Hello,

We rent robot kits to universities and training firms for courses in ROS and Python. We need a four-wheel robot car with a lidar and a depth camera, 1,500 a year. Students drive them into walls at full speed and off door sills. Our technicians repair them between courses with hand tools.

The car must reach 1 m/s on a full charge, turn on the spot and climb 1-in-12 ramps. It must cross 10 mm sills and cable covers with all four wheels on the floor, and carry 1 kg of students' add-ons on top. It should be a 12 V system drawing about 30 W on average, and run for 1.5 hours. Without add-ons it should weigh under 2.5 kg. With aerials upright it must fit a case space 300 mm long, 220 wide and 280 high. Use is indoors, at 10 to 35 °C.

Our courses are written for this equipment, so please build round it:
- Computer: 100 x 80 mm board, M2.5 holes at 86 x 58, 5 V, four USB sockets.
- Lidar: M2.5 feet, 56 mm apart in front and 40 behind, rows 70 apart. No more than 20° of its circle may be blocked.
- Depth camera: 165 x 30 x 40 mm, on a foot 60 wide, 15 high and 36 deep with a 1/4-20 tripod socket, 8 deep.

Wheels must fit the 12 mm hexagon of model cars and come off from outside. Students need three spare USB sockets and Wi-Fi, and must be able to read the car's network address without a monitor. They should see and reach the boards. One switch must cut all power.

We expect a maker with the usual shop for such kits: printers, lathes, mills, laser, press brake and routers, with suppliers for castings, mouldings, extrusions, stampings, rubber, finishes, circuit boards and cable sets.

Regards,
Equipment manager

**Design reasoning**

## What the floor asks of the wheels

I plan for 2.2 kg plus 1 kg of add-ons: 3.2 kg, or 31.4 N, which is 7.9 N a wheel if shared evenly.

- **Ramp, 1 in 12:** with 3% rolling drag, 0.1133 x 31.4 = 3.56 N. On 65 mm tyres that is 0.029 N m a wheel.
- **Turning on the spot:** the tyres scrub sideways. At a friction of 0.7, 0.7 x 7.9 x 78/84 = 5.1 N, or at most 0.17 N m a wheel.
- **10 mm sill:** 7.9 N x 23.5 mm = 0.19 N m.
- **Coming off a sill:** I take 60 N on one tyre, about eight times its share.
- **Wall at full speed:** ½ x 3.2 x 1.13² = 2.0 J. Stopped within 10 mm, that averages 200 N. A full charge, 12.6 V, adds a tenth, and a force that rises evenly peaks at twice its average: about 450 N.

## Turning, and keeping four wheels down

| Choice | Alternative | Why it loses |
|---|---|---|
| Four driven wheels, skid-steered | Steered front wheels | Cannot turn on the spot |
| | Two driven wheels and a 25 mm castor | A castor carrying 7.9 N needs 39 N to mount 10 mm; the driven pair grips with about 16 N |
| One motor per wheel | One per side, with a belt | Its front pulleys would tilt 7.5° to the rear ones as the axle rocks |
| Rocking front axle | Four wheels on a rigid plate | A wheel lifts on uneven floor, losing grip and true wheel counts |
| 2 mm aluminium decks | Moulded ABS decks | Equal stiffness needs about 6.3 mm, and every change of sensor a new tool |

With 10 mm under two opposite corners, the axles twist by 2 x asin(10/168) = 6.8°. The front axle therefore rocks ±7.5°.

## Two motors end to end set the width

Each 37 mm gearmotor is 51.1 long over its encoder socket. Two fit between flanges 111 apart, with 8.8 to spare. The second can draw back its 6 mm boss but not its 21 mm shaft, so one flange of each axle has a slot for the shaft. With couplings and 26 mm tyres the track is 168 and the width 194. The wheelbase of 156 stays below the track, which eases turning.

At 333 rpm the car does 1.13 m/s. The motor gives 0.047 N m at its rated 0.3 A, enough for the ramp. At the drivers' limit of 1.8 A it gives 0.29, enough for sills and turns, but only briefly. With 60 N on a tyre, the 6 mm shaft sees 60 x 22.5 / 21.2 = 64 MPa at the end of its bush.

## The rocker and its stops

A cradle folded from 3 mm sheet carries both front motors. It hangs on two 5 mm shoulder bolts in flanged ball bearings, from a hanger under the main deck. The cradle's rear shoulders meet the deck 40 from the pivot, at 7.5°.

Narrow shoulders, 12.6 from the pivot, would turn 60 N on one tyre into 60 x 86 / 12.6 = 410 N at the stop and about 380 N at the rear bearing. That is over twice the usual static rating of a 5 x 10 x 4 ball bearing, about 170 N. The wide ones are cut lower for the same swing, and make it 60 x 86 / 40 = 129 N at the stop and about 100 at the bearing, to be tested.

In 2 mm sheet, first yield at the cradle's relief notches is estimated near 58 N on one tyre, short of the 60. In 3 mm it is at least 58 x 3 / 2 = 87 N. The cradle's floor lies at 15.5, 2 below the belly plate, so that the wider bends clear the gearboxes. The front motors take screws 8 long, the rear ones 6.

In a wall hit one hanger leg may take all 200 N: 200 x 12.5 / 30 mm³ = 83 MPa, and about 36 more as the cradle tips, against about 190 at yield. With narrow shoulders, the 380 N at the rear bearing would bend it harder: 380 x 12 / 30 = 152 MPa. At the 450 N peak, a wall hit makes 119 x 450 / 200 = 268 MPa and leaves the leg bent, so the new front bumper has to keep the wall off the wheels.

## Three open levels

- **Belly plate, 17.5 above the floor:** rear motors and battery. With the front motors these are over a third of the mass, so it lies low. The screw heads leave 15.1 clear.
- **Main deck, top at 69.5:** computer and camera. Posts of 60 leave 15.5 above the computer's fan.
- **Upper deck, top at 131.5:** lidar, hub and control board, in students' reach.

Legs of 32 lift the lidar's beam axis to 185. The battery connector, the tallest item on the boards, ends at 176.7, which is 2.3 below the lidar's 12 mm receiver window. On legs of 25 it could clip the beam's lower edge over about 6.5°. Each aerial hides about 3.5°.

## Making the pieces, 1,500 sets a year

| Piece | Material | Process | What it asks of the shape |
|---|---|---|---|
| Decks, belly plate, cradle, hanger | 5052-H32, 2 mm (cradle 3) | Laser, brake where bent, anodise | Inside radius of one thickness, reliefs beside inner bends |
| Bumper | 5052-H32, 1.5 mm | Laser, brake, anodise | Wings backed by the cradle |
| Bearing keepers | 5052-H32, 3 mm | Laser, mill, tap | Recess for the bearing flange |
| Camera seat | 6061-T6 | Saw, mill, drill | One trough, open at both ends |
| Posts, lidar legs | 6061-T6 | Saw, face, tap | Plain bar sections |
| Couplings | Brass C360 | Saw, turn, cross-drill | Hexagon left from the bar |
| Rims | ABS | Injection mould, metallise | Slides for the tyre channel |
| Tyres | Natural rubber | Press-mould | Soft enough to strip off a core |
| Tyre inserts | Foam | Cut from tube | Plain ring |
| Three boards | FR4 | Etch, place, solder | Shared 58 x 49 holes on the two large ones |

Rims and tyres run to 6,000 a year, which carries their moulds.

## Supply, boards and leads

Bought parts include the gearmotors, sensors, computer, battery, aerials, bearings and fasteners. The three-cell pack holds 11.1 x 5 = 55.5 Wh, or 1.85 h at 30 W. All four motors at their limit draw 7.3 A. The three 5 V converters at full load add about 6 A at 90% efficiency, within the pack's 15 A while the spare 12 V outlet is unused. Near 9 V the converters take 7.4 A, which makes 14.7 in all: their efficiency has to be measured, and the drivers' limit lowered before the outlet is used.

Camera, lidar, control board and hub fill the computer's four USB sockets, so the hub provides four more. A small display under a window in the upper deck shows the address.

Motor leads drop through a slot in each deck, and the two right-hand ones wind their spare length round lower posts. The front ones enter the cradle 16 from its pivot, so they move only 2 mm each way.

## Building and repairing it

1. Rear motors, battery and lower posts go on the belly plate.
2. The cradle gets its bearings and motors, then its hanger.
3. Camera seat, bumper, tall posts and rocker go on the main deck, which is set on the lower posts.
4. Computer, camera and wheels follow.
5. The upper deck is built aside, screwed to the tall posts and plugged in, battery last.

A wheel comes off by one M4 screw. Four screws free the upper deck, after its leads are unplugged. A motor takes longer. The rear ones come down with the belly plate, by four screws from below. The front axle comes down by four screws through the main deck, once the upper deck and camera are off.

## Against the brief

| Target | Verdict |
|---|---|
| 1,500 a year | The processes suit about six cars a working day; the hours each car takes are still to be worked out |
| 1 m/s on a full charge | Met by calculation: 1.13 at 12 V; slower as the pack empties |
| Turn on the spot, 1-in-12 ramp | Met by calculation: 0.17 of 0.29 N m; 0.029 of 0.047 |
| 10 mm sills, four wheels down | Clearance met: 15.1. One wheel on a sill needs 3.4° of the 7.5° swing. Two opposite ones need 6.8°, to be tested: an error of 0.2 mm in the folded height shifts the stop by 0.3°, which leaves 7.2°; with narrow shoulders it would shift by 0.9° |
| 1 kg on top | Missed for want of flat room, though the strength is there: the 10 N adds under 10 MPa to the upper deck. Loads must stay below the beam. A tray above the control board, locked to the upper deck but taken off by hand, must make room and leave the display's window clear, with still longer lidar legs to clear its load. The size of that load has to be settled first; tipping in hard starts and stops is to be tested |
| 12 V, 30 W, 1.5 h | 1.85 h by calculation; draw to be tested |
| Under 2.5 kg | Estimated 2.34 as drawn by the masses of the parts, leads not counted: 0.14 over the plan, 0.05 of it for the thicker cradle and longer lidar legs. That leaves under 0.16 for the leads, the new bumpers and the tray, which is tight; to be weighed. At 2.5 the loads from the car's weight grow by 3.5 / 3.2, or 9% |
| 300 x 220 x 280 | Met as drawn: about 231 x 194 x 246, to be measured again with the new bumpers. Aerials folded straight back make it about 308 long |
| Walls at full speed | Missed: against 200 N on average and about 450 at the peak, the cradle is estimated to bear 190 x 3 / 2 = 285 square on, but only 75 x 3 / 2 = 112 on one wheel; to be tested. In reverse, the upper deck's edge and the cords round it meet the wall before the tyres; one is the battery's lead, which could be crushed and short. Both ends need a full-width bumper on the main deck, faced with foam that gives 10 mm and still keeps tyres, deck edge and cords off the wall when a loaded car pitches towards it. Its strength is to be worked out; the case has 69 mm of length to spare |
| Off sills | Front axle met by calculation, to be tested: against 60 N on one tyre, the cradle's relief notches first yield at 87 or more, and the rear pivot bearing sees about 100 N of its usual 170. Rear axle not shown: its 2 mm flanges see 60 x 30.5 / 25.3 = 72 MPa at the bend, but the notch beside it and the shaft's slot have to be worked out before release |
| Computer, lidar and camera fit | Met: computer holes 86 x 58; lidar holes 56 and 40 apart, in rows 70 apart; the camera's 1/4-20 screw enters 5.7 of its 8 mm socket |
| At most 20° blocked | Met by calculation: only the aerials are in the way, 2 x 3.5 = 7°. On legs of 25 the battery connector and heat sinks could bring it to just under 20° |
| Wheels on 12 mm hexagon, off from outside | Met: 12.0 hexagon in a 12.2 socket, one M4 screw |
| Three spare USB sockets | Met: four, but at USB 2 speed behind blue sockets |
| Wi-Fi, address display | Fitted; the hub's plug hides one corner of the window from straight above; range to be tested |
| Boards seen and reached, hand tools | Met from the sides, and from above with the tray lifted off, but the hub lies under the control board |
| One switch | Met, as it turns off the transistors that feed every rail, but it is a small slide switch on the control board, not a stop button |
| 10 to 35 °C | To be tested: long wheel slip heats the motor drivers, so the firmware, not shown here, must stop any motor that draws over 1 A for 30 s. A loaded car turning on the spot may draw 1.1, so that limit has to be settled with the drivers' heat |

## Still to be drawn

The model that follows has neither of these yet, and both hold up its release:

- full-width, foam-faced bumpers at both ends
- tray, with lidar legs to suit its load

design.py (build123d, millimetres) builds the pieces and their assembly, and ends with product, the parts list, where each made piece names the folder of its shop programs. Its other words: bodies: what moves as one, the first standing still; joins: how the copies of a body hold; joints: a tree, each at 0 in the pose drawn; stops: copies that meet at the end of a range; couples: gears, screws, belts and cables; rolls: how it runs on the floor; cables: drawn only; order: each copy with the way it comes from, and how far; show: about six seconds of the product at work; along: threaded on before the wire is fixed; carries: the load of its use; yearly: how many are made in a year; spec: the ratings, loads, sizes and flows of such a product; drives: what moves each axis; tools: tool points with their payload. Part 1 of 3:

FILE: design.py
"""Four-wheel skid-steer robot car with lidar and depth camera. -y is forward, +x is the car's left."""

import math
from functools import cache
from itertools import zip_longest

from build123d import *


# Sheet and screw holes
SHEET = 2.0
BUMPER_SHEET = 1.5
CRADLE_SHEET = 3.0
RELIEF = 2.0
CLEAR = {2: 2.4, 2.5: 2.9, 3: 3.4, 4: 4.3}
PITCH = {2: 0.4, 2.5: 0.45, 3: 0.5, 4: 0.7}
PAN_HEAD = {2: (4.0, 1.6), 2.5: (5.0, 2.1), 3: (5.6, 2.4), 4: (8.0, 3.1)}
SPRING_WASHER = 0.6
CLINCH_HOLE = 4.2

# Levels
BELLY_Z = 17.5
LOWER_POST = 48.0
TALL_POST = 60.0
POST_D = 5.0
POST_THREAD = 7.5
POST_DRILL = 10.0
DECK_Z = BELLY_Z + SHEET + LOWER_POST
DECK_TOP = DECK_Z + SHEET
UPPER_Z = DECK_TOP + TALL_POST
UPPER_TOP = UPPER_Z + SHEET


def paired(*points):
    """Each point on the right side, then on the left."""
    return [(side * x, y) for x, y in points for side in (-1, 1)]


LOWER_POSTS = paired((42, -34), (49, 55))
TALL_POSTS = paired((40, -21), (54, 95))

# Wheels
TYRE_D = 65.0
TYRE_W = 26.0
TREAD_DEPTH = 0.9
TREAD_PITCHES = 24
SIDEWALL_RING = 27.6
TYRE_WALL = 2.0
BEAD_STRETCH = 1.0  # on the radius: the beads grip the rim with about 0.9 N m
INSERT_D = 58.6
INSERT_W = 17.0
RIM_D = 51.0
RIM_SEAT_D = 47.6
RIM_LIP = 2.0
RIM_BORE = 44.4
SPOKES = 10
SPOKE_W = (3.0, 4.2)
SPOKE_FRONT = [(6.5, 16.6), (14, 22.4), (23.6, 25.8)]
SPOKE_BACK = [(8.4, 13.5), (14, 18.8), (22.2, 22.4)]
HUB_BACK = 7.5
HUB_SEAT = 12.5
HUB_FACE = 15.0
HEX_AF = 12.0  # the 12 mm hexagon of model-car wheels
HEX_PLAY = 0.2
COUPLING_L = 20.0
COUPLING_D = 13.0
COUPLING_HEX = 5.5
COUPLING_BORE = 13.0
SET_SCREW_Z = 4.5
SET_SCREW = (3, 4)  # thread and length
AXLE_Y = 78.0
AXLE_Z = TYRE_D / 2

# Gearmotors JGB37-520: the 37 mm gearbox face, six M3 on a 31 circle, boss 12, D-shaft 6
FACE_X = 55.5
GEARBOX_D = 37.0
GEARBOX_L = 22.0
CAN_D = 33.0
CAN_L = 20.7
CAP_L = 2.0
CAP_KEY = 3.0
SHAFT_OFFSET = 7.0
SHAFT_D = 6.0
SHAFT_FLAT = 2.5
SHAFT_L = 21.0
BOSS_D = 12.0
BOSS_L = 6.0
SHAFT_SLOT = SHAFT_D + 0.4
REAR_SLOT_RISE = 50.0
FACE_CIRCLE = 31.0
FACE_HOLES = [(FACE_CIRCLE / 2 * math.cos(math.radians(a)), FACE_CIRCLE / 2 * math.sin(math.radians(a))) for a in range(0, 360, 60)]
FACE_SCREWS = FACE_HOLES[:4]
MOTOR_Z = AXLE_Z + SHAFT_OFFSET
ENCODER_Z = -GEARBOX_L - CAN_L - CAP_L
GEAR_MODULE = 0.4
GEAR_STAGES = [(10, 30), (10, 30), (12, 40)]  # 30:1 in all
GEAR_PINS = [(1.3, 7.9), (-4.5, 2.4)]
TORQUE_PER_AMP = 0.47 / 3  # N m at the wheel: stall torque over stall current
RATED_AMPS = 0.3
SHUNT = 0.18  # ohms
LIMIT_AMPS = 3.3 / (10 * SHUNT)  # where each DRV8870 chops the current
COUPLING_Z = SHAFT_L - COUPLING_BORE
WHEEL_Z = COUPLING_Z + COUPLING_L - HUB_SEAT

# Rocker
PIVOT_Z = 54.0
ROCK = 7.5
PIVOT_D = 5.0
PIVOT_SHOULDER = 5.0
PIVOT_THREAD = 6.0
PIVOT_BOSS = (7.1, 6.0)  # self-clinching standoff M4
BEARING_D = 10.0  # flanged ball bearing MF105
BEARING_SEAT = BEARING_D - 0.01
BEARING_W = 4.0
BEARING_FLANGE = 0.8
BEARING_FLANGE_D = 11.6
BEARING_RACES = (6.4, 8.8)  # the shields lie between these diameters
KEEPER_X = 10.0
KEEPER_T = 3.0
KEEPER_R = (8.0, 3.5)  # round the bearing and round each screw
KEEPER_TOP = 5.0  # above the pivot
KEEPER_RECESS = BEARING_FLANGE_D + 0.3
KEEPER_BORE = 8.2
CRADLE_HALF = 23.0
UPRIGHT_Y = 26.0
UPRIGHT_HEAD = 30.0
WALL_HALF = 48.5  # the cradle is a channel: a wall runs along each long edge
WALL_TOP = 31.0
WALL_RELIEF = FACE_X - CRADLE_SHEET - WALL_HALF
FRONT_UPRIGHT = [(18, WALL_TOP), (11.5, 47), (UPRIGHT_HEAD / 2, 50.5), (UPRIGHT_HEAD / 2, 58.5), (4, 61)]
SHOULDER_HALF = 42.3  # meets the main deck 40 from the pivot
REAR_UPRIGHT = [(SHOULDER_HALF, 38)]  # takes a knock from the front
PLUG_WINDOW = (5.5, 15.0)
HANGER_W = 70.0
HANGER_LEG = 45.0
HANGER_TAPER = 45.0
HANGER_NOSE = 15.0
HANGER_SCREWS = paired((30, -84), (30, -69.5))
BEARING_Y = UPRIGHT_Y - CRADLE_SHEET - BEARING_FLANGE
HANGER_Y = BEARING_Y + BEARING_W - PIVOT_SHOULDER - PIVOT_BOSS[1] + SHEET

# Decks
DECK_SIDE = [(45, -107.5), (45, -50), (60, 12), (60, 103)]
DECK_WALL = 40.0  # depth of the rear wall
DECK_SLOT = (0, -6, 64, 16)
UPPER_SIDE = [(45, -73), (45, -51), (64, 24), (60, 113)]
UPPER_SLOT = (0, 15, 72, 20)
TRIM = (0.8, 1.2)  # wall and lip of the edge trim in the slot that the battery lead passes
UPPER_SPARE = paired((31, -63), (30, -55), (24, -55), (20.5, -42), (20.5, -29), (18, -16))  # holes for other lidars
REAR_FLANGE_R = 19.0
BELLY_SIDE = [(46, -41), (FACE_X + SHEET, 12), (FACE_X + SHEET, AXLE_Y - REAR_FLANGE_R - RELIEF)]
BELLY_END = 104.0
BELLY_SLOT = (0, 56, 50, 3)

# Bumper
BUMPER_Y = -110.5
BUMPER_HALF = 46.0
BUMPER_BOTTOM = 21.5
BUMPER_TOP = 64.8
TAB_W = 10.5
TAB_END = -98.0
TAB_SCREWS = paired((BUMPER_HALF - TAB_W / 2, -103))
FINGER_Z = 43.8
FINGER_W = 8.0
FINGER_REACH = 63.3
WING_X = 50.5
WING_W = 10.5
WING_L = 10.0  # the wings end 0.5 before the cradle's flanges, which back them in a knock
TAB_SLOT = 1.0  # lets that gap be set
GRILLE_Z = 44.0
GRILLE_PITCH = 5.8
GRILLE_W = 3.0
GRILLE_L = (64, 43)

# Depth camera
CAMERA_W = 165.0
CAMERA_H = 30.0
CAMERA_DEPTH = 40.0
CAMERA_Y = -73.0
CAMERA_Z = 107.0
CAMERA_WALL = 1.6
LENS_X = (-37.5, 13, 37.5)
LENS_D = 13.4
STRIP_W = 4.5
MICROPHONE_X = 61.0
FOOT_W = 60.0
FOOT_H = 15.0
FOOT_DEPTH = 36.0
FOOT_Z = 82.0
TIE_Y = -67.5
TIE_W = 2.5
TIE_T = 0.8
TILT_Y = -58.0
TILT_Z = 93.5
MOUNT_Y = -44.0  # the camera's tripod socket
MOUNT_D = 6.35  # 1/4-20 UNC, the tripod thread of ISO 1222
MOUNT_PITCH = 25.4 / 20
MOUNT_DEPTH = 8.0
MOUNT_HOLE = 7.0  # through deck and seat
MOUNT_SCREW_L = 12.7  # socket head cap screw 1/4-20 x 1/2 to ASME B18.3
MOUNT_HEAD = (9.5, 6.35)  # diameter and height: it goes in past the rear pivot bolt
MOUNT_KEY = (4.76, 3.0)  # 3/16 hexagon and its depth
SEAT_Y = -46.5
SEAT_L = 20.0
SEAT_H = 8.5
SEAT_FLOOR = FOOT_Z - FOOT_H / 2 - DECK_TOP
SEAT_TROUGH = (58.4, 5.0)  # width and corner radius: its lips keep the foot from turning
SEAT_PORTS = paired((26.8, 3.1))
SEAT_SCREWS = paired((17, SEAT_Y))

# Lidar: the RPLIDAR A1's M2.5 feet, 56 apart in front and 40 behind, the rows 70 apart
LIDAR_Y = -41.0
LIDAR_FEET = paired((28, -28), (20, 42))
LEG_L = 32.0
LEG_AF = 5.0
LEG_THREAD = 6.0
LEG_DRILL = 8.5
LIDAR_Z = UPPER_TOP + LEG_L
LIDAR_FRAME = 6.0
LIDAR_FOOT = 2.5
DRUM_D = 70.0
DRUM_Z = (9.0, 29.5)
DRUM_SEAM = 1.4  # between the cap and its floor
BEAM_Z = 21.5
LIDAR_MOTOR_Y = 44.0
BELT_Z = 7.0
BELT_CORD = 1.4
BELT_R = (34.0, 5.0)
LIDAR_BOARD_Z = -8.5
ADAPTER_HOLES = paired((8.5, -8), (8.5, 8))

# Boards: 58 x 49 M2.5 holes on the stack, 86 x 58 on the computer
PCB = 1.6
SHORT_STANDOFF = 7.0
LONG_STANDOFF = 20.0
STACK_Y = 59.0
STACK_HOLES = paired((29, -24.5), (29, 24.5))
HUB_SIZE = (65.0, 56.0)
CONTROL_SIZE = (85.0, 56.0)
CONTROL_SHIFT = -10.0
BOARD_CORNER = 3.0
HUB_Z = UPPER_TOP + SHORT_STANDOFF
CONTROL_Z = HUB_Z + PCB + LONG_STANDOFF
# Parts on the boards: x and y from the middle of the hole pattern, and the turn of a mouth that faces -y
MOTOR_SOCKETS = [(x, -29, 0) for x in (-39.5, -19, -4, 11)]
T_PLUG = (-46, 24, 0)
T_BLADES = [(3, 0, 90), (-3, 0, 0)]  # Deans T plug: the crossbar is plus, the stem minus
T_BLADE = (3.8, 1.4)
POWER_SWITCH = (-53, -4.3, -90)
SWITCH_TRAVEL = 4.0
HUB_FEED = (-35.6, 29.5, 180)
CONTROL_USB = (-16.7, 28.6, 180)
CONTROL_JACK = (6, 29, 180)
CONVERTERS = [(-24.3, 11.8, 0), (-24.3, -2.8, 0)]
CHOKES = [(-7.2, 6.4, 0), (-7.2, -8.4, 0)]
HUB_PORTS = [(-33, -11, -90), (-33, 11, -90)]
HUB_UPLINK = (33, -11, 90)
HUB_JACK = (33, 8, 90)
HUB_INLET = (20, 28.5, 180)
HUB_CONVERTER = (1, 16, 0)
# Openings for the heavy legs of a socket: across, behind its mouth, width, depth
T_PLUG_LEGS = [(x, y, *((1.8, 4.6) if turn else (4.6, 1.8))) for x, y, turn in T_BLADES]
JACK_LEGS = [(0, 13.7, 3, 1), (0, 7.7, 3, 1), (4.7, 10.7, 1, 3)]
PORT_LEGS = [(x, y, 2.3, 2.3) for x, y in paired((6.57, 9.5), (6.57, 15.18))]
DISPLAY_AT = (48, 64.5)
DISPLAY_HOLES = paired((5.5, -22), (5.5, 22))
DISPLAY_SIZE = (17.0, 50.0)
DISPLAY_WINDOW = (9, 28)
DISPLAY_Z = UPPER_Z - SHORT_STANDOFF - PCB
DISPLAY_HEADER = (0, 16.5, 0)
DISPLAY_SOCKET = (0, -15, 0)
COMPUTER_AT = (-50.5, 4)
COMPUTER_SIZE = (80.0, 100.0)
COMPUTER_HOLES = [(4, 4), (62, 4), (4, 90), (62, 90)]
COMPUTER_Z = DECK_TOP + SHORT_STANDOFF
COMPUTER_USB = [(80.5, 43, 90), (80.5, 60, 90)]
COMPUTER_JACK = (80.5, 10, 90)
COMPUTER_HEADER = (38, 96.5)
HEADER_PITCH = 2.54
DISPLAY_PINS = (3, 5, 1, 6)  # SDA, SCL, 3.3 V and ground on the Jetson's 40-pin header
COOLER_AT = (24.5, 52)
COOLER_Z = (9.5, 26.5)
MODULE_Z = (7.0, 8.2)
MODULE_SCREWS = [(6, COOLER_AT[1] + y) for y in (-32, 32)]
CARD_Z = (3.2, 4.0)  # the M.2 wireless card lies under the module
CARD_SCREW = (23, 88)
COAX_SOCKETS = [(16, 86), (30, 86)]
FAN_SIZE = 40.0
FAN_H = 11.0
USB_LEVELS = (3.6, 12.0)
USB_TAIL = (10.0, -10.0)  # where the lead leaves an angled plug
USB_SLEEVE = 19.0  # and a straight one
JACK_LEVEL = 6.5
WIRE_SOCKETS = {2.5: (4.9, 7.0, 6.1), 2.0: (3.9, 7.6, 4.8), 1.5: (3.0, 6.0, 3.7), 1.25: (3.0, 5.5, 3.5)}  # JST XH, PH, ZH and PicoBlade by pitch: width beyond the pins, depth, height
PLUG_GRIP = 0.01  # each side of a plug presses on its socket

# Antennas: RP-SMA bulkhead, 1/4-36
ANTENNAS = paired((38, 107))
SMA_D = 6.35
SMA_HOLE = 6.5
SMA_PROUD = 10.5
SMA_GRIP = 4.5
SMA_WASHER = 0.6
ANTENNA_D = 9.4
ANTENNA_HINGE = 24.5
WHIP_L = 90.0
WHIP_LEANS = (27.0, 22.0)

# Battery: three 21700 cells lying across the belly plate
CELL_D = 21.2
CELL_L = 70.0
CELL_PITCH = 21.3
SLEEVE_T = 0.6
CELL_TAB = 0.2
PACK = (76.0, 65.0, 22.4)
PACK_Y = 5.0
PAD = (60.0, 40.0, 2.0)
STRAP_W = 20.0
STRAP_T = 1.2
STRAP_X = PACK[0] / 2 + STRAP_T / 2

# Bends: middle of the line where each starts, the way across it, its length, its angle (up is positive)
DECK_FOLDS = [((0, DECK_SIDE[-1][1]), (0, 1), 2 * DECK_SIDE[-1][0], -90)]
BELLY_FOLDS = [((side * (FACE_X - SHEET), AXLE_Y), (side, 0), 2 * REAR_FLANGE_R, 90) for side in (-1, 1)]
CRADLE_FOLDS = [((side * (FACE_X - CRADLE_SHEET), 0), (side, 0), 2 * CRADLE_HALF, 90) for side in (-1, 1)]
CRADLE_FOLDS += [((0, side * (UPRIGHT_Y - 2 * CRADLE_SHEET)), (0, side), 2 * WALL_HALF, 90) for side in (-1, 1)]
HANGER_FOLDS = [((0, side * (HANGER_Y - 2 * SHEET)), (0, side), HANGER_LEG, -90) for side in (-1, 1)]
BUMPER_FOLDS = [((side * WING_X, BUMPER_BOTTOM + WING_W / 2), (side, 0), WING_W, 45) for side in (-1, 1)]
BUMPER_FOLDS += [((x, DECK_TOP - BUMPER_SHEET), (0, 1), TAB_W, 90) for x, _ in TAB_SCREWS]
FLANGE_ROOT = BELLY_Z + 2 * SHEET

CUT = Mode.SUBTRACT
FROM_BASE = (Align.CENTER, Align.CENTER, Align.MIN)
FROM_ROOT = (Align.CENTER, Align.MIN)


# ---------------------------------------------------------------- features


def block(x0, x1, y0, y1, z0, z1, mode=Mode.ADD):
    with Locations(((x0 + x1) / 2, (y0 + y1) / 2, (z0 + z1) / 2)):
        Box(abs(x1 - x0), abs(y1 - y0), abs(z1 - z0), mode=mode)


def rod(d, z0, z1, points=((0, 0),), mode=Mode.ADD):
    with Locations(*[(x, y, min(z0, z1)) for x, y in points]):
        Cylinder(d / 2, abs(z1 - z0), align=FROM_BASE, mode=mode)


def rod_y(d, y0, y1, points=((0, 0),), mode=Mode.ADD):
    with Locations(*[(x, (y0 + y1) / 2, z) for x, z in points]):
        Cylinder(d / 2, abs(y1 - y0), rotation=(90, 0, 0), mode=mode)


def rod_x(d, x0, x1, points=((0, 0),), mode=Mode.ADD):
    with Locations(*[((x0 + x1) / 2, y, z) for y, z in points]):
        Cylinder(d / 2, abs(x1 - x0), rotation=(0, 90, 0), mode=mode)


def profile(*points):
    """A half section of (radius, height) corners, to be revolved about z."""
    return Face(Wire.make_polygon([(r, 0, z) for r, z in points]))


def hexagon(across_flats, z=0.0, turn=0):
    with BuildSketch(Plane.XY.offset(z)) as sketch:
        RegularPolygon(across_flats / 2, 6, major_radius=False, rotation=turn)
    return sketch.sketch


def stadium(width, height, y):
    with BuildSketch(Plane.XZ.offset(-y)) as sketch:
        SlotOverall(width, height)
    return sketch.sketch


def holes(d, points):
    with Locations(*points):
        Circle(d / 2, mode=CUT)


def slot(x, y, length, width, turn=0):
    with Locations((x, y)):
        SlotOverall(length, width, rotation=turn, mode=CUT)


def both_sides(half):
    """The corners of a symmetric outline, from those of its +x half."""
    return [*half, *[(-x, y) for x, y in reversed(half)]]


def round_off(sketch, radius, *points):
    """Rounds the corners at these points and at their mirror images."""
    fillet([v for v in sketch.vertices() if any(math.hypot(abs(v.X) - x, v.Y - y) < 0.01 for x, y in points)], radius)


def shifted(points, x, y):
    return [(u + x, v + y) for u, v in points]


def turned_to(x, y, turn, z=0.0):
    return Location((x, y, z), (0, 0, turn))


def fold_frames(start, way, angle, thickness):
    """The axis of a bend whose inside radius is one thickness, and the plane of the flange beyond it."""
    along = Vector(*way).cross(Vector(0, 0, 1))
    hinge = Axis((*start, 2 * thickness if angle > 0 else -thickness), along)
    origin = hinge.position + (Vector(*start) - hinge.position).rotate(Axis((0, 0, 0), along), angle)
    return hinge, Plane(origin, x_dir=along, z_dir=Vector(0, 0, 1).rotate(Axis((0, 0, 0), along), angle))


def fold(start, way, length, angle, thickness=SHEET):
    """Adds the bend to the piece, and gives the plane on which its flange is sketched."""
    hinge, flange = fold_frames(start, way, angle, thickness)
    edge = Face.make_rect(length, thickness, Plane((*start, thickness / 2), x_dir=hinge.direction, z_dir=(*way, 0)))
    revolve(edge, hinge if angle > 0 else hinge.reverse(), abs(angle))
    return flange


def motor_holes(slot_turn=None):
    """slot_turn: the way of the slot by which the shaft of an axle's second motor comes in."""
    holes(CLEAR[3] - 0.2, shifted(FACE_SCREWS, 0, MOTOR_Z - FLANGE_ROOT))
    holes(BOSS_D + 0.3, [(0, AXLE_Z - FLANGE_ROOT)])
    if slot_turn is not None:
        with Locations(turned_to(0, AXLE_Z - FLANGE_ROOT, slot_turn)):
            Rectangle(SHAFT_SLOT, GEARBOX_D, align=FROM_ROOT, mode=CUT)


def tapped_end(d, depth, drilled):
    """Half section of a blind tapped hole from z = 0 up, with its countersink and the drill's point."""
    core = (d - PITCH[d]) / 2
    return profile((0, 0), (d / 2 + 0.2, 0), (d / 2, 0.2), (d / 2, depth), (core, depth), (core, drilled), (0, drilled + 0.6 * core))


# ---------------------------------------------------------------- sheet pieces


def make_main_deck():
    with BuildPart() as deck:
        with BuildSketch() as top:
            Polygon(*both_sides(DECK_SIDE), align=None)
            round_off(top, 2, DECK_SIDE[0])
            round_off(top, 60, *DECK_SIDE[1:3])
            holes(CLEAR[3], TAB_SCREWS + HANGER_SCREWS + LOWER_POSTS + TALL_POSTS + SEAT_SCREWS)
            holes(CLEAR[2.5], shifted(COMPUTER_HOLES, *COMPUTER_AT))
            holes(MOUNT_HOLE, [(0, MOUNT_Y)])
            slot(*DECK_SLOT)
        extrude(amount=SHEET)
        with BuildSketch(fold(*DECK_FOLDS[0])) as wall:
            Rectangle(DECK_FOLDS[0][2], DECK_WALL, align=FROM_ROOT)
            fillet(wall.vertices().group_by(Axis.Y)[-1], 6)
        extrude(amount=SHEET)
    return deck.part


def make_upper_deck():
    with BuildPart() as deck:
        with BuildSketch() as top:
            Polygon(*both_sides(UPPER_SIDE), align=None)
            round_off(top, 2, UPPER_SIDE[0], UPPER_SIDE[-1])
            round_off(top, 12, *UPPER_SIDE[1:3])
            holes(CLEAR[3], TALL_POSTS)
            holes(CLEAR[2.5], shifted(LIDAR_FEET, 0, LIDAR_Y) + shifted(STACK_HOLES, 0, STACK_Y) + UPPER_SPARE)
            holes(CLEAR[2], shifted(ADAPTER_HOLES, 0, LIDAR_Y) + shifted(DISPLAY_HOLES, *DISPLAY_AT))
            holes(SMA_HOLE, ANTENNAS)
            slot(*UPPER_SLOT)
            with Locations(DISPLAY_AT):
                RectangleRounded(*DISPLAY_WINDOW, 1, mode=CUT)
        extrude(amount=SHEET)
    return deck.part


def make_belly_plate():
    root, notch_y = FACE_X - SHEET, AXLE_Y - REAR_FLANGE_R - RELIEF / 2
    with BuildPart() as belly:
        with BuildSketch() as base:
            Polygon(*both_sides([*BELLY_SIDE, (root, BELLY_SIDE[-1][1]), (root, BELLY_END)]), align=None)
            round_off(base, 5, BELLY_SIDE[0], (root, BELLY_END))
            round_off(base, 60, BELLY_SIDE[1])
            for x, y in paired((root + 2, notch_y)):
                slot(x, y, 7, RELIEF)
            holes(CLEAR[3], LOWER_POSTS)
            slot(*BELLY_SLOT)
            holes(14, [(0, MOUNT_Y)])  # way in for the camera screw
            for x, y in paired((STRAP_X, PACK_Y)):
                slot(x, y, STRAP_W + 4, 3, 90)  # for the battery strap
        extrude(amount=SHEET)
        for bend, slot_turn in zip(BELLY_FOLDS, (None, 90 - REAR_SLOT_RISE)):
            with BuildSketch(fold(*bend)):
                Rectangle(2 * REAR_FLANGE_R, MOTOR_Z - FLANGE_ROOT, align=FROM_ROOT)
                with Locations((0, MOTOR_Z - FLANGE_ROOT)):
                    Circle(REAR_FLANGE_R)
                motor_holes(slot_turn)
            extrude(amount=SHEET)
    return belly.part


def make_motor_cradle():
    pivot, half = PIVOT_Z - FLANGE_ROOT, SHOULDER_HALF
    # The rear upright's shoulders meet the main deck at the ends of the swing
    shoulder = PIVOT_Z + (DECK_Z - PIVOT_Z - 1 - (half - 1) * math.sin(math.radians(ROCK))) / math.cos(math.radians(ROCK)) + 1
    plugs = paired((FACE_X + ENCODER_Z - PCB - WIRE_SOCKETS[2.0][2] / 2, MOTOR_Z - FLANGE_ROOT))
    with BuildPart() as cradle:
        with BuildSketch():
            Rectangle(2 * (FACE_X - CRADLE_SHEET), 2 * CRADLE_HALF)
            for side in (-1, 1):
                with Locations((0, side * CRADLE_HALF)):
                    Rectangle(2 * WALL_HALF + WALL_RELIEF, 2 * (CRADLE_HALF - UPRIGHT_Y + 2 * CRADLE_SHEET), mode=CUT)
                for x, y in paired((WALL_HALF + WALL_RELIEF / 2, side * CRADLE_HALF)):
                    slot(x, y, 2 * (CRADLE_HALF - UPRIGHT_Y + 2 * CRADLE_SHEET) + WALL_RELIEF, WALL_RELIEF, 90)
        extrude(amount=CRADLE_SHEET)
        for bend, slot_turn in zip(CRADLE_FOLDS[:2], (None, 0)):  # the left flange is slotted from its top
            with BuildSketch(fold(*bend, CRADLE_SHEET)) as flange:
                Rectangle(2 * CRADLE_HALF, MOTOR_Z + REAR_FLANGE_R - FLANGE_ROOT, align=FROM_ROOT)
                fillet(flange.vertices().group_by(Axis.Y)[-1], 10)
                motor_holes(slot_turn)
            extrude(amount=CRADLE_SHEET)
        for bend, outline, corner, windows in zip(CRADLE_FOLDS[2:], (FRONT_UPRIGHT, [*REAR_UPRIGHT, (half, shoulder)]), (5, 1), ([], plugs)):
            with BuildSketch(fold(*bend, CRADLE_SHEET)) as wall:
                side = shifted([(WALL_HALF, FLANGE_ROOT), (WALL_HALF, WALL_TOP), *outline], 0, -FLANGE_ROOT)
                Polygon(*both_sides(side), align=None)
                round_off(wall, 6, side[2])
                round_off(wall, 2, side[1], *side[3:-1])
                round_off(wall, corner, side[-1])
                holes(BEARING_SEAT, [(0, pivot)])
                holes(CLEAR[3], paired((KEEPER_X, pivot)))
                for window in windows:
                    with Locations(window):
                        RectangleRounded(*PLUG_WINDOW, 1.2, mode=CUT)
            extrude(amount=CRADLE_SHEET)
    return cradle.part


def make_bearing_keeper():
    """Lies behind an upright and holds the bearing's flange in its recess; its fork guides the hanger's standoff to the bearing."""
    middle, ear = KEEPER_R
    sine = (middle - ear) / KEEPER_X
    with BuildPart() as keeper:
        with BuildSketch() as fork:
            Circle(middle)
            with Locations(*paired((KEEPER_X, 0))):
                Circle(ear)
            cosine = math.sqrt(1 - sine ** 2)
            side = [(middle * sine, middle * cosine), (KEEPER_X + ear * sine, ear * cosine)]
            Polygon(*both_sides([*[(x, -y) for x, y in side], *reversed(side)]), align=None)
            with Locations((0, KEEPER_TOP)):
                Rectangle(2 * KEEPER_X, middle, align=FROM_ROOT, mode=CUT)
            slot(0, middle, 2 * middle + KEEPER_BORE, KEEPER_BORE, 90)
            fillet(fork.vertices().group_by(Axis.Y)[-1], 0.5)  # lead-in
            holes(3, paired((KEEPER_X, 0)))
        extrude(amount=KEEPER_T)
        rod(KEEPER_RECESS, KEEPER_T - BEARING_FLANGE, KEEPER_T, mode=CUT)
    return keeper.part


def make_rocker_hanger():
    pivot = DECK_Z - 2 * SHEET - PIVOT_Z
    apex = (0, HANGER_LEG / 2 * math.tan(math.radians(HANGER_TAPER)))
    with BuildPart() as hanger:
        with BuildSketch():
            RectangleRounded(HANGER_W, 2 * HANGER_Y, 3)
            for side in (-1, 1):
                with Locations((0, side * HANGER_Y)):
                    Rectangle(HANGER_LEG + RELIEF, 4 * SHEET, mode=CUT)
                for x, y in paired(((HANGER_LEG + RELIEF) / 2, side * HANGER_Y)):
                    slot(x, y, 4 * SHEET + RELIEF, RELIEF, 90)
            holes(CLINCH_HOLE, shifted(HANGER_SCREWS, 0, AXLE_Y))
        extrude(amount=SHEET)
        for bend in HANGER_FOLDS:
            with BuildSketch(fold(*bend)) as leg:
                Polygon(*paired((HANGER_LEG / 2, 0)), apex, align=None)
                round_off(leg, HANGER_NOSE, apex)
                holes(PIVOT_BOSS[0], [(0, pivot)])
            extrude(amount=SHEET)
    return hanger.part


def make_bumper():
    """Lies on its front face; y is the height above the floor."""
    tab_root, wing_top = BUMPER_FOLDS[2][0][1], BUMPER_BOTTOM + WING_W
    side = [(WING_X, BUMPER_BOTTOM), (WING_X, wing_top), (BUMPER_HALF, wing_top), (BUMPER_HALF, tab_root),
            (BUMPER_HALF - TAB_W, tab_root), (BUMPER_HALF - TAB_W, BUMPER_TOP)]
    with BuildPart() as bumper:
        with BuildSketch() as face:
            Polygon(*both_sides(side), align=None)
            with Locations((0, FINGER_Z)):
                SlotOverall(2 * FINGER_REACH, FINGER_W)
            round_off(face, 0.8, side[2], side[5], (BUMPER_HALF, FINGER_Z - FINGER_W / 2), (BUMPER_HALF, FINGER_Z + FINGER_W / 2))
            for row in range(-2, 3):
                slot(0, GRILLE_Z + row * GRILLE_PITCH, GRILLE_L[row % 2], GRILLE_W)
        extrude(amount=BUMPER_SHEET)
        for bend in BUMPER_FOLDS[:2]:
            with BuildSketch(fold(*bend, BUMPER_SHEET)) as wing:
                Rectangle(WING_W, WING_L, align=FROM_ROOT)
                fillet(wing.vertices().group_by(Axis.Y)[-1], 4.5)
            extrude(amount=BUMPER_SHEET)
        start = BUMPER_Y + 2 * BUMPER_SHEET
        for bend in BUMPER_FOLDS[2:]:
            with BuildSketch(fold(*bend, BUMPER_SHEET)) as tab:
                Rectangle(TAB_W, TAB_END - start, align=FROM_ROOT)
                fillet(tab.vertices().group_by(Axis.Y)[-1], 2)
                slot(0, TAB_SCREWS[0][1] - start + TAB_SLOT / 2, CLEAR[3] + TAB_SLOT, CLEAR[3], 90)
            extrude(amount=BUMPER_SHEET)
    return bumper.part


# ---------------------------------------------------------------- milled and turned pieces


def make_camera_seat():
    with BuildPart() as seat:
        with BuildSketch(Plane.XZ):
            Rectangle(FOOT_W, SEAT_H, align=FROM_ROOT)
            with Locations((0, SEAT_FLOOR)):
                RectangleRounded(SEAT_TROUGH[0], FOOT_H, SEAT_TROUGH[1], align=FROM_ROOT, mode=CUT)
            holes(3, SEAT_PORTS)
        extrude(amount=SEAT_L / 2, both=True)
        rod(MOUNT_HOLE, 0, SEAT_H, [(0, MOUNT_Y - SEAT_Y)], CUT)
        rod(3, 0, SEAT_H, shifted(SEAT_SCREWS, 0, -SEAT_Y), CUT)
    return seat.part


def make_post(length):
    with BuildPart() as post:
        Cylinder(POST_D / 2, length, align=FROM_BASE)
        chamfer(post.edges().filter_by(GeomType.CIRCLE), 0.2)
        end = tapped_end(3, POST_THREAD, POST_DRILL)
        revolve([end, end.mirror(Plane.XY.offset(length / 2))], mode=CUT)
    return post.part


def make_tall_post():
    return make_post(TALL_POST)


def make_lower_post():
    return make_post(LOWER_POST)


def make_lidar_leg():
    with BuildPart() as leg:
        extrude(hexagon(LEG_AF), LEG_L)
        end = tapped_end(2.5, LEG_THREAD, LEG_DRILL)
        revolve([end, end.mirror(Plane.XY.offset(LEG_L / 2))], mode=CUT)
    return leg.part


def make_hex_coupling():
    neck, r, bore = COUPLING_L - COUPLING_HEX, COUPLING_D / 2, SHAFT_D / 2
    with BuildPart() as coupling:
        extrude(hexagon(HEX_AF), COUPLING_L)
        revolve(profile((0, 0), (r - 0.4, 0), (r, 0.4), (r, neck), (7.2, neck), (7.2, COUPLING_L - 1.4), (5.8, COUPLING_L), (0, COUPLING_L)), mode=Mode.INTERSECT)
        revolve(profile((0, 0), (bore + 0.4, 0), (bore, 0.4), (bore, COUPLING_BORE), (bore - 0.1, COUPLING_BORE), (bore - 0.1, COUPLING_BORE + 0.6),
                        (2, COUPLING_BORE + 1.1), (2, COUPLING_L - 0.3), (2.3, COUPLING_L), (0, COUPLING_L)), mode=CUT)
        rod_x(SET_SCREW[0], 0, r, [(0, SET_SCREW_Z)], CUT)  # through a corner, where the wall is thickest
    return coupling.part


# ---------------------------------------------------------------- wheels


def make_rim():
    lip, seat, bore = RIM_D / 2, RIM_SEAT_D / 2, RIM_BORE / 2
    (hub_r, hub_z), _, (_, waist) = SPOKE_BACK
    with BuildPart() as rim:
        with BuildSketch(Plane.XZ):
            with BuildLine():
                ThreePointArc(*SPOKE_FRONT)
                ThreePointArc(*SPOKE_BACK)
                Polyline(SPOKE_BACK[0], (SPOKE_FRONT[0][0], hub_z), SPOKE_FRONT[0])
                Polyline(SPOKE_BACK[-1], (bore + 0.6, waist), (SPOKE_FRONT[-1][0], TYRE_W - 1.4), SPOKE_FRONT[-1])
            make_face()
        revolve()
        with BuildSketch(Plane.XY.offset(hub_z - 1)):
            with PolarLocations(0, SPOKES):
                Polygon((6, -SPOKE_W[0] / 2), (lip, -SPOKE_W[1] / 2), (lip, SPOKE_W[1] / 2), (6, SPOKE_W[0] / 2), align=None)
        extrude(amount=TYRE_W - hub_z + 1, taper=1, mode=Mode.INTERSECT)
        revolve(profile((bore + 0.3, 0), (lip - 0.4, 0), (lip, 0.4), (lip, RIM_LIP - 0.1), (seat, RIM_LIP), (seat, TYRE_W - RIM_LIP), (lip, TYRE_W - RIM_LIP + 0.1),
                        (lip, TYRE_W - 0.4), (lip - 0.4, TYRE_W), (23.5, TYRE_W), (23.2, TYRE_W - 0.9), (bore + 0.1, TYRE_W - 1.1), (bore, waist)))
        revolve(profile((CLEAR[4] / 2, HUB_BACK), (hub_r - 0.1, HUB_BACK), (hub_r, hub_z), (hub_r - 0.8, 16.4), (5.8, 17.8), (4.5, 17.8), (4.3, HUB_FACE), (CLEAR[4] / 2, HUB_FACE)))
        extrude(hexagon(HEX_AF + HEX_PLAY, HUB_SEAT, 90), HUB_BACK - HUB_SEAT, taper=-0.6, mode=CUT)
        revolve(profile((0, HUB_BACK), (6.6, HUB_BACK), (5.9, HUB_BACK + 0.7), (0, HUB_BACK + 0.7)), mode=CUT)
    return rim.part


def tread_blocks():
    """One pitch of the tread, laid flat: x round the tyre, y across it from its middle."""
    half_pitch = math.pi * TYRE_D / TREAD_PITCHES / 2
    hook = [(-3.6, 14), (-3.6, 7.6), (-2.4, 6.3), (2.4, 6.3), (3.6, 7.6), (3.6, 14), (2.1, 14), (2.1, 8.4), (1.5, 7.8), (-1.5, 7.8), (-2.1, 8.4), (-2.1, 14)]
    tongue = [(-1.2, 14), (-1.2, 8.7), (1.2, 8.7), (1.2, 14)]
    zigzag = [(5.2, -5.4), (-0.2, -5.4), (-1.3, -4.2), (-2.1, 1.7), (-5.2, 1.7), (-5.2, 3.1), (-0.9, 3.1), (0.1, -3.9), (5.2, -3.9)]
    bar = [(3.4, -0.8), (5.1, -0.8), (5.1, 0.8), (3.4, 0.8)]
    turned = lambda corners, shift=0: [(shift - x, -y) for x, y in corners]
    return [hook, tongue, turned(hook, half_pitch), turned(tongue, half_pitch), zigzag, turned(zigzag), bar]


@cache
def make_tyre():
    crown, lip, bead = TYRE_D / 2, RIM_D / 2, RIM_SEAT_D / 2 - BEAD_STRETCH
    base = crown - TREAD_DEPTH
    with BuildPart() as pitch:
        with BuildSketch(Plane.XZ):
            with BuildLine():
                ThreePointArc((crown - 3.7, 0.3), (crown - 0.9, 1.1), (crown, 3.6))
                Polyline((crown, 3.6), (crown, TYRE_W / 2), (base - 1, TYRE_W / 2), (base - 1, 3), (crown - 3.7, 0.3))
            make_face()
            mirror(about=Plane.XZ.offset(-TYRE_W / 2))
        revolve()
        with BuildSketch(Plane((crown - 5, 0, TYRE_W / 2), x_dir=(0, 1, 0), z_dir=(1, 0, 0))):
            for corners in tread_blocks():
                Polygon(*corners, align=None)
        extrude(amount=6, dir=(1, 0, 0), mode=Mode.INTERSECT)
    with BuildPart() as tyre:
        with BuildSketch(Plane.XZ) as section:
            ring = [(SIDEWALL_RING + 0.3, 0), (SIDEWALL_RING, 0.25), (SIDEWALL_RING - 0.3, 0)]
            half = [(base, 0), *ring, (lip + 0.4, 0), (lip + 0.05, 0.6), (lip, RIM_LIP), (bead, RIM_LIP), (bead, RIM_LIP + 2.2), (lip + 1.1, RIM_LIP + 2), (lip + 2.2, 2.5), (base - TYRE_WALL, 2.9)]
            Polygon(*half, *[(r, TYRE_W - z) for r, z in reversed(half)], align=None)
            fillet(section.vertices().group_by(Axis.X)[-1], 3.2)
            fillet([v for v in section.vertices() if abs(v.X - base + TYRE_WALL) < 0.01], 1.2)
        revolve()
        with PolarLocations(0, TREAD_PITCHES):
            add(pitch.part)
    return tyre.part


def make_tyre_insert():
    with BuildPart() as insert:
        rod(INSERT_D, 0, INSERT_W)
        rod(RIM_SEAT_D, 0, INSERT_W, mode=CUT)
    return insert.part


# ---------------------------------------------------------------- circuit boards


def make_board(size, shift, hole, points, sockets=()):
    """sockets: for each its place and the openings for its heavy legs."""
    with BuildPart() as board:
        with BuildSketch():
            with Locations((shift, 0)):
                RectangleRounded(*size, BOARD_CORNER)
            holes(hole, points)
            for place, legs in sockets:
                with Locations(turned_to(*place)):
                    for x, y, wide, deep in legs:
                        if wide == deep:
                            holes(wide, [(x, y)])
                        else:
                            slot(x, y, max(wide, deep), min(wide, deep), 90 * (deep > wide))
        extrude(amount=PCB)
    return board.part


def make_control_board():
    return make_board(CONTROL_SIZE, CONTROL_SHIFT, 2.7, STACK_HOLES, [(T_PLUG, T_PLUG_LEGS), (CONTROL_JACK, JACK_LEGS)])


def make_hub_board():
    return make_board(HUB_SIZE, 0, 2.7, STACK_HOLES, [(port, PORT_LEGS) for port in HUB_PORTS])


def make_display_board():
    return make_board(DISPLAY_SIZE, 0, 2.2, DISPLAY_HOLES)


# ---------------------------------------------------------------- bought: fasteners


def make_screw(d, length, washer=0.0):
    """Pan head, cross recess; a captive spring washer lies under the head if its thickness is given."""
    head_d, head_h = PAN_HEAD[d]
    with BuildPart() as screw:
        with BuildSketch(Plane.XZ):
            with BuildLine():
                Polyline((0.29 * head_d, head_h), (0, head_h), (0, 0), (head_d / 2, 0), (head_d / 2, 0.45 * head_h))
                RadiusArc((head_d / 2, 0.45 * head_h), (0.29 * head_d, head_h), -0.36 * head_d)
            make_face()
        revolve()
        for wide, long in ((0.14, 0.52), (0.52, 0.14)):
            block(-wide * head_d / 2, wide * head_d / 2, -long * head_d / 2, long * head_d / 2, 0.42 * head_h, head_h, CUT)
        revolve(profile((0, 0), (d / 2, 0), (d / 2, 0.12 * d - length), (0.38 * d, -length), (0, -length)))
        if washer:
            rod(head_d + 0.4, -washer, 0)
    return screw.part


def make_camera_screw():
    (head_d, head_h), (key, key_depth) = MOUNT_HEAD, MOUNT_KEY
    with BuildPart() as screw:
        rod(head_d, 0, head_h)
        chamfer(screw.edges().sort_by(Axis.Z)[-1], 0.5)
        rod(MOUNT_D, -MOUNT_SCREW_L, 0)
        chamfer(screw.edges().sort_by(Axis.Z)[0], 0.8)
        extrude(hexagon(key, head_h - key_depth), key_depth, mode=CUT)
    return screw.part


def make_set_screw():
    d, length = SET_SCREW
    with BuildPart() as screw:
        revolve(profile((0, 0), (d / 2, 0), (d / 2, 0.12 * d - length), (0.38 * d, -length), (0, -length)))
        extrude(hexagon(d / 2), -1.5, mode=CUT)
    return screw.part


def make_pivot_bolt():
    with BuildPart() as bolt:
        r, tip = PIVOT_D / 2 - 0.01, -PIVOT_SHOULDER - PIVOT_THREAD
        revolve(profile((0, 2.5), (3.6, 2.5), (4, 2.1), (4, 0), (r, 0), (r, 0.1 - PIVOT_SHOULDER), (r - 0.1, -PIVOT_SHOULDER), (2, -PIVOT_SHOULDER), (2, tip + 0.5), (1.5, tip), (0, tip)))
        extrude(hexagon(2.5, 0.8), 2, mode=CUT)
    return bolt.part


def make_nut(d, across_flats, height, collar=0.0):
    with BuildPart() as nut:
        extrude(hexagon(across_flats), height)
        r = across_flats / 2
        revolve(profile((0, 0), (r - 0.05, 0), (1.2 * r, 0.13 * r), (1.2 * r, height - 0.13 * r), (r - 0.05, height), (0, height)), mode=Mode.INTERSECT)
        if collar:
            revolve(profile((0, height), (0.94 * r, height), (0.8 * r, height + collar), (0, height + collar)))
        rod(d, 0, height + collar, mode=CUT)
    return nut.part


def make_clinch_nut():
    with BuildPart() as nut:
        revolve(profile((1.5, -0.9), (CLINCH_HOLE / 2, -0.9), (CLINCH_HOLE / 2, 0), (3.15, 0), (3.15, 1.5), (1.5, 1.5)))
    return nut.part


def make_standoff(d, across_flats, length, stud=0.0):
    with BuildPart() as standoff:
        extrude(hexagon(across_flats), length)
        rod(d, length - SHORT_STANDOFF, length, mode=CUT)
        if stud:
            rod(d, -stud, 0)
    return standoff.part

def make_ring(inside, outside, z0, z1):
    with BuildPart() as ring:
        rod(outside, z0, z1)
        rod(inside, z0, z1, mode=CUT)
    return ring.part


def make_pivot_bearing_outer():
    with BuildPart() as ring:
        r, flange, inner, outer = (d / 2 for d in (BEARING_D, BEARING_FLANGE_D, *BEARING_RACES))
        revolve(profile((inner, 0.3), (outer, 0.3), (outer, 0), (flange, 0), (flange, BEARING_FLANGE), (r, BEARING_FLANGE), (r, BEARING_W - 0.2), (r - 0.2, BEARING_W),
                        (outer, BEARING_W), (outer, BEARING_W - 0.3), (inner, BEARING_W - 0.3)))
    return ring.part


# ---------------------------------------------------------------- bought: gearmotor, on its axis, face at z = 0


def pitch_d(stage, wheel):
    return GEAR_MODULE * GEAR_STAGES[stage][wheel] - 0.1


def make_gearbox():
    shaft = [(0, -SHAFT_OFFSET)]
    with BuildPart() as box:
        rod(GEARBOX_D, -GEARBOX_L, 0)
        chamfer(box.edges().filter_by(GeomType.CIRCLE), 0.4)
        rod(GEARBOX_D - 2, 2 - GEARBOX_L, -4.5, mode=CUT)
        rod(BOSS_D, 0, BOSS_L, shaft)
        rod(SHAFT_D + 0.04, -4.5, BOSS_L, shaft, CUT)
        rod(3, -4.5, 0, FACE_HOLES, CUT)
        rod(6, -GEARBOX_L, 2 - GEARBOX_L, mode=CUT)
        rod(2, 2 - GEARBOX_L, -4.5, GEAR_PINS)
    return box.part


def make_motor_can():
    front, back = -GEARBOX_L, -GEARBOX_L - CAN_L
    with BuildPart() as can:
        rod(CAN_D, back, front)
        fillet(can.edges().filter_by(GeomType.CIRCLE).sort_by(Axis.Z)[-1], 1.2)
        rod(CAN_D - 2, back, front - 1, mode=CUT)
        rod(CAN_D - 2, back + 3.5, front - 2.5)  # two ferrite magnets
        rod(23, back, front - 1, mode=CUT)
        block(-3, 3, -15.1, 15.1, back, front - 1, CUT)
        rod(6, front, front + 1.5)
        rod(2.04, front - 1, front + 1.5, mode=CUT)
        block(-CAN_D, CAN_D, -CAP_KEY / 2, CAP_KEY / 2, back, back + CAP_KEY, CUT)
    return can.part


def make_motor_cap():
    inside = ENCODER_Z + CAP_L
    with BuildPart() as cap:
        rod(CAN_D, ENCODER_Z, inside)
        for side in (-1, 1):
            block(side * 2.55, side * 10, -1.2, 1.2, inside, inside + 2.6)  # brushes
            block(side * (CAN_D / 2 - 1.5), side * (CAN_D / 2 - 0.1), -CAP_KEY / 2, CAP_KEY / 2, inside, inside + CAP_KEY)  # keys in the can's notches
        rod(2.04, ENCODER_Z, inside, mode=CUT)
    return cap.part


def make_motor_rotor():
    front, back = -GEARBOX_L, -GEARBOX_L - CAN_L
    with BuildPart() as rotor:
        rod(22, back + 4.5, front - 3.5)
        with PolarLocations(6.5, 3):
            block(-2, 5, -1, 1, back + 4.5, front - 3.5, CUT)
        rod(16, back + 3.2, front - 2)  # winding
        rod(5, back + 0.2, back + 3.2)  # commutator
        rod(2, ENCODER_Z - 5.5, front + 5)
        rod(pitch_d(0, 0), front + 2, front + 5)
    return rotor.part


def make_compound_gear(stage, wheel_z, pinion_z):
    with BuildPart() as gear:
        rod(pitch_d(stage, 1), wheel_z, wheel_z + 2)
        rod(pitch_d(stage + 1, 0), wheel_z, pinion_z)
        rod(2.04, wheel_z, pinion_z, mode=CUT)
    return gear.part


def make_motor_shaft():
    with BuildPart() as shaft:
        rod(SHAFT_D - 0.02, -8.5, SHAFT_L)
        chamfer(shaft.edges().filter_by(GeomType.CIRCLE).sort_by(Axis.Z)[-1], 0.3)
        rod(pitch_d(2, 1), -8.5, -4.9)
        block(-3, 3, SHAFT_FLAT, 3, COUPLING_Z, SHAFT_L, CUT)
    return shaft.part


def make_encoder_board():
    with BuildPart() as board:
        rod(CAN_D - 0.6, 0, PCB)
        rod(6, 0, PCB, mode=CUT)
        with PolarLocations(8, 2, 45, 180):
            block(-0.8, 0.8, -2, 2, PCB, PCB + 3.6)  # Hall sensors
    return board.part


# ---------------------------------------------------------------- bought: sockets and plugs; the mouth is at y = 0 and faces -y


def make_wire_socket(pins, pitch=2.0):
    beyond, depth, top = WIRE_SOCKETS[pitch]
    half = ((pins - 1) * pitch + beyond) / 2
    with BuildPart() as socket:
        block(-half, half, 0, depth, 0, top)
        block(0.6 - half, half - 0.6, 0, depth - 2.6, 0.6, top - 0.6, CUT)
        block(-half / 3, half / 3, 0, depth / 2 - 0.3, top - 0.6, top, CUT)
        block(0.8 - half, half - 0.8, depth - 1.4, depth, top - 2, top, CUT)
    return socket.part


def make_wire_plug(pins, pitch=2.0):
    beyond, depth, top = WIRE_SOCKETS[pitch]
    half = ((pins - 1) * pitch + beyond) / 2
    with BuildPart() as plug:
        block(0.6 - half, half - 0.6, 0, depth - 2.6, 0.6 - PLUG_GRIP, top - 0.6 + PLUG_GRIP)
        block(0.1 - half, half - 0.1, -1.6, 0, 0.4, top - 0.2)
        block(0.1 - half / 3, half / 3 - 0.1, 0, depth / 2 - 0.5, top - 0.6, top - 0.2)  # key
    return plug.part


def usb_shell(levels, depth):
    block(-7.2, 7.2, 0, depth, 0, levels[-1] + 3.6)
    for z in levels:
        block(-6, 6, 0, 9, z - 2.25, z + 2.25, CUT)


def make_hub_port():
    """Two USB 3 type A sockets, one above the other."""
    with BuildPart() as port:
        usb_shell(USB_LEVELS, 17)
        block(-6.6, 6.6, 0, 10.5, 0.6, USB_LEVELS[-1] + 3, CUT)
        block(-6.6, 6.6, 0, 9, 6.3, 9.3)
    return port.part


def make_hub_port_tongues():
    with BuildPart() as tongues:
        block(-6.6, 6.6, 9, 10.5, 0.6, USB_LEVELS[-1] + 3)
        for z in USB_LEVELS:
            block(-5.6, 5.6, 0.4, 9, z - 0.1, z + 2)
    return tongues.part


def make_uplink_socket():
    with BuildPart() as socket:
        usb_shell(USB_LEVELS[:1], 15)
    return socket.part


def make_usb_plug(angled):
    with BuildPart() as plug:
        block(-7.6, 7.6, -14, 0, -3.8, 3.8)
        fillet(plug.edges().filter_by(Axis.Y), 2)
        block(-6, 6, 0, 9, -2.25 - PLUG_GRIP, 2.25 + PLUG_GRIP)
        if angled:
            rod_x(5.5, 0, -USB_TAIL[0], [(USB_TAIL[1], 0)])
        else:
            rod_y(5.5, -USB_SLEEVE, 0)
    return plug.part


def micro_shell():
    block(-3.8, 3.8, 0, 5.6, 0, 2.8)
    block(-3.4, 3.4, 0, 4.5, 0.5, 2.3, CUT)


def make_micro_socket():
    with BuildPart() as socket:
        micro_shell()
    return socket.part


def make_micro_plug(sideways):
    with BuildPart() as plug:
        block(-5, 5, -11.5, -1, -1.4, 4.2)
        fillet(plug.edges().filter_by(Axis.Y), 1.5)
        block(-3.4, 3.4, -1, 4.5, 0.5 - PLUG_GRIP, 2.3 + PLUG_GRIP)
        if sideways:
            rod_x(4.6, 0, 11, [(-8, 1.4)])
        else:
            rod(5, -9, 0, [(0, -8)])
    return plug.part


def barrel_jack():
    """5.5 x 2.1."""
    block(-4.5, 4.5, 0, 3.5, 0, 11)
    block(-4.4, 4.4, 3.5, 14, 0, JACK_LEVEL)
    rod_y(8.6, 3.5, 14, [(0, JACK_LEVEL)])
    rod_y(5.5, 0, 9, [(0, JACK_LEVEL)], CUT)


def make_barrel_jack():
    with BuildPart() as jack:
        barrel_jack()
    return jack.part


def make_barrel_plug():
    with BuildPart() as plug:
        rod_y(9, -12, 0)
        fillet(plug.edges().filter_by(GeomType.CIRCLE).sort_by(Axis.Y)[0], 2)
        rod_y(5.5 + 2 * PLUG_GRIP, 0, 9)
        rod(5.6, -12, 0, [(0, -7.5)])
    return plug.part


def t_body(z0, z1, grip):
    """Wider at the crossbar's end; slotted for the two blades."""
    with BuildPart() as body:
        block(-6.5, 0, -3.3, 3.3, z0, z1)
        block(0, 6.5, -3.8, 3.8, z0, z1)
        fillet([edge for edge in body.edges().filter_by(Axis.Z) if abs(edge.center().X) > 6], 1.2)
        with Locations(*[turned_to(*blade) for blade in T_BLADES]):
            block(-T_BLADE[0] / 2, T_BLADE[0] / 2, grip - T_BLADE[1] / 2, T_BLADE[1] / 2 - grip, 0, 14, CUT)
    return body.part


def make_t_plug():
    return t_body(0, 6, 0)


def make_t_blade():
    """Runs through the body; its tail is soldered in the board's slot."""
    with BuildPart() as blade:
        block(-T_BLADE[0] / 2, T_BLADE[0] / 2, -T_BLADE[1] / 2, T_BLADE[1] / 2, -PCB - 1.4, 13.5)
        chamfer(blade.faces().sort_by(Axis.Z)[-1].edges(), 0.3)
    return blade.part


def make_t_socket():
    return t_body(6, 15, PLUG_GRIP)


def make_switch_case():
    with BuildPart() as case:
        block(-7, 7, 0, 6.6, 0, 6.6)
        block(-6.4, 6.4, 0.5, 3.5, 0.6, 6, CUT)
        block(-2 - SWITCH_TRAVEL / 2, 2 + SWITCH_TRAVEL / 2, 0, 0.5, 1.5, 5.1, CUT)
        for x in (-4.7, 0, 4.7):
            block(x - 0.5, x + 0.5, 6.6, 12, 3, 3.6)
            block(x - 0.5, x + 0.5, 11.4, 12, 0, 3)
    return case.part


def make_switch_knob():
    with BuildPart() as knob:
        block(-4, 4, 0.55, 3.45, 0.65, 5.95)
        block(-2, 2, -5, 0.55, 1.6, 5)
    return knob.part


def make_converter():
    """TO-263, leads toward -x."""
    with BuildPart() as chip:
        block(-3, 5.7, -5, 5, 0, 4.5)
        block(5.7, 7, -5, 5, 0, 1.3)
        for k in range(-2, 3):
            block(-7.5, -3, 1.7 * k - 0.4, 1.7 * k + 0.4, 0, 0.5)
    return chip.part


def make_board_heat_sink():
    with BuildPart() as sink:
        block(-5.7, 8.7, -7.1, 7.1, 4.5, 13.5)
        for k in range(4):
            block(-4.5 + 3.3 * k, -2.4 + 3.3 * k, -8, 8, 6.3, 14, CUT)
        for y in (-3.7, 0, 3.7):
            block(-7, 10, y - 0.5, y + 0.5, 10.5, 14, CUT)
    return sink.part


def make_choke_core():
    with BuildPart() as core:
        revolve(profile((2.8, 0), (7, 0), (7, 5.8), (6.2, 6.6), (5.9, 5.8), (2.8, 5.8)))
    return core.part


def make_choke_winding():
    with BuildPart() as winding:
        rod(5.6, 0, 6.3)
        with PolarLocations(0, 18):
            block(2.3, 5.8, -0.35, 0.35, 5.8, 6.9)
        rod(4, 0, 7, mode=CUT)
    return winding.part


def make_display():
    with BuildPart() as display:
        block(-5, 5, DISPLAY_HEADER[1] - 1.25, DISPLAY_HEADER[1] + 1.25, 0, 2.5)
        block(-6, 6, -19, 19, 2.5, 3.7)
        block(-5.7, 5.7, -16, 14, 3.7, 5.2)
    return display.part


# ---------------------------------------------------------------- bought: lidar, z = 0 under its frame

WINDOWS = (64, 116)


def make_lidar_frame():
    with BuildPart() as frame:
        with BuildSketch() as outline:
            with BuildLine():
                ThreePointArc((-31, -31), (0, -36.5), (31, -31))
                ThreePointArc((31, -31), (36.5, 0), (24, 44.5))
                ThreePointArc((24, 44.5), (0, 57.5), (-24, 44.5))
                ThreePointArc((-24, 44.5), (-36.5, 0), (-31, -31))
            make_face()
            round_off(outline, 2, (31, -31))
        extrude(amount=LIDAR_FRAME)
        fillet(frame.faces().sort_by(Axis.Z)[-1].edges(), 0.5)
        rod(58, -5.5, 0)
        rod(5, LIDAR_BOARD_Z + PCB, -5.5, paired((19, -17), (19, 17)))
        rod(25, -2.5, 0, [(0, LIDAR_MOTOR_Y)])
        revolve(profile((0, LIDAR_FRAME), (35.4, LIDAR_FRAME), (35.4, 4), (27.5, 4), (27.5, -4), (20.5, -4), (20.5, 3.5), (18.5, 3.5), (18.5, -3.5), (16.5, -3.5), (16.5, -5.5), (0, -5.5)), mode=CUT)
        rod(5, -2.5, LIDAR_FRAME, [(0, LIDAR_MOTOR_Y)], CUT)
        rod(CLEAR[2.5], 0, LIDAR_FRAME, LIDAR_FEET, CUT)
        rod(5.3, LIDAR_FOOT, LIDAR_FRAME, LIDAR_FEET, CUT)
    return frame.part


def belt_groove(radius):
    with Locations((0, 0, BELT_Z)):
        Torus(radius, BELT_CORD / 2, mode=CUT)


def make_lidar_turntable():
    with BuildPart() as table:
        top = DRUM_Z[0]
        revolve(profile((10, -3.5), (12.5, -3.5), (12.5, 3.5), (14, 3.5), (14, 4.5), (34.4, 4.5), (34.4, top - 0.6), (33.6, top), (10, top)))
        revolve(profile((16, 6), (31.5, 6), (31.5, top), (16, top)), mode=CUT)
        belt_groove(BELT_R[0])
        with PolarLocations(24, 15):
            block(-0.5, 0.5, -2.5, 2.5, 0.5, 4.5)  # toothed ring for the light gate
    return table.part


def make_lidar_drum():
    low, top = DRUM_Z
    with BuildPart() as drum:
        revolve(profile((33.4, low), (DRUM_D / 2, low), (DRUM_D / 2 - 0.6, top), (0, top), (0, top - 1.5), (32.8, top - 1.5)))
        fillet(drum.edges().filter_by(GeomType.CIRCLE).group_by(Axis.Z)[-1], 0.8)
        with Locations((0, 0, low + DRUM_SEAM)):
            Torus(DRUM_D / 2, 0.3, mode=CUT)
        rod(36, top - 0.3, top, mode=CUT)
        with PolarLocations(28.5, 3, 90):
            rod(4, top - 1, top, mode=CUT)
        for turn, d in zip(WINDOWS, (9, 12)):
            with Locations(Rot(0, 0, turn)):
                rod_x(d, 30, 36, [(0, BEAM_Z)], CUT)
    return drum.part


def make_lidar_head_board():
    with BuildPart() as board:
        rod(58, DRUM_Z[0], DRUM_Z[0] + 1.2)
        block(-5, 5, -18, -8, DRUM_Z[0] + 1.2, DRUM_Z[0] + 2.6)
    return board.part


def make_lidar_optics():
    with BuildPart() as optics:
        block(-19, 19, 6, 18, DRUM_Z[0] + 1.2, 27)
        rod_y(7, 18, 26, [(13, BEAM_Z)])  # laser
        rod_y(10, 18, 25, [(-12.5, BEAM_Z)])  # receiver lens
        rod_y(4, 24, 26, [(13, BEAM_Z)], CUT)
        rod_y(7, 24, 25, [(-12.5, BEAM_Z)], CUT)
    return optics.part
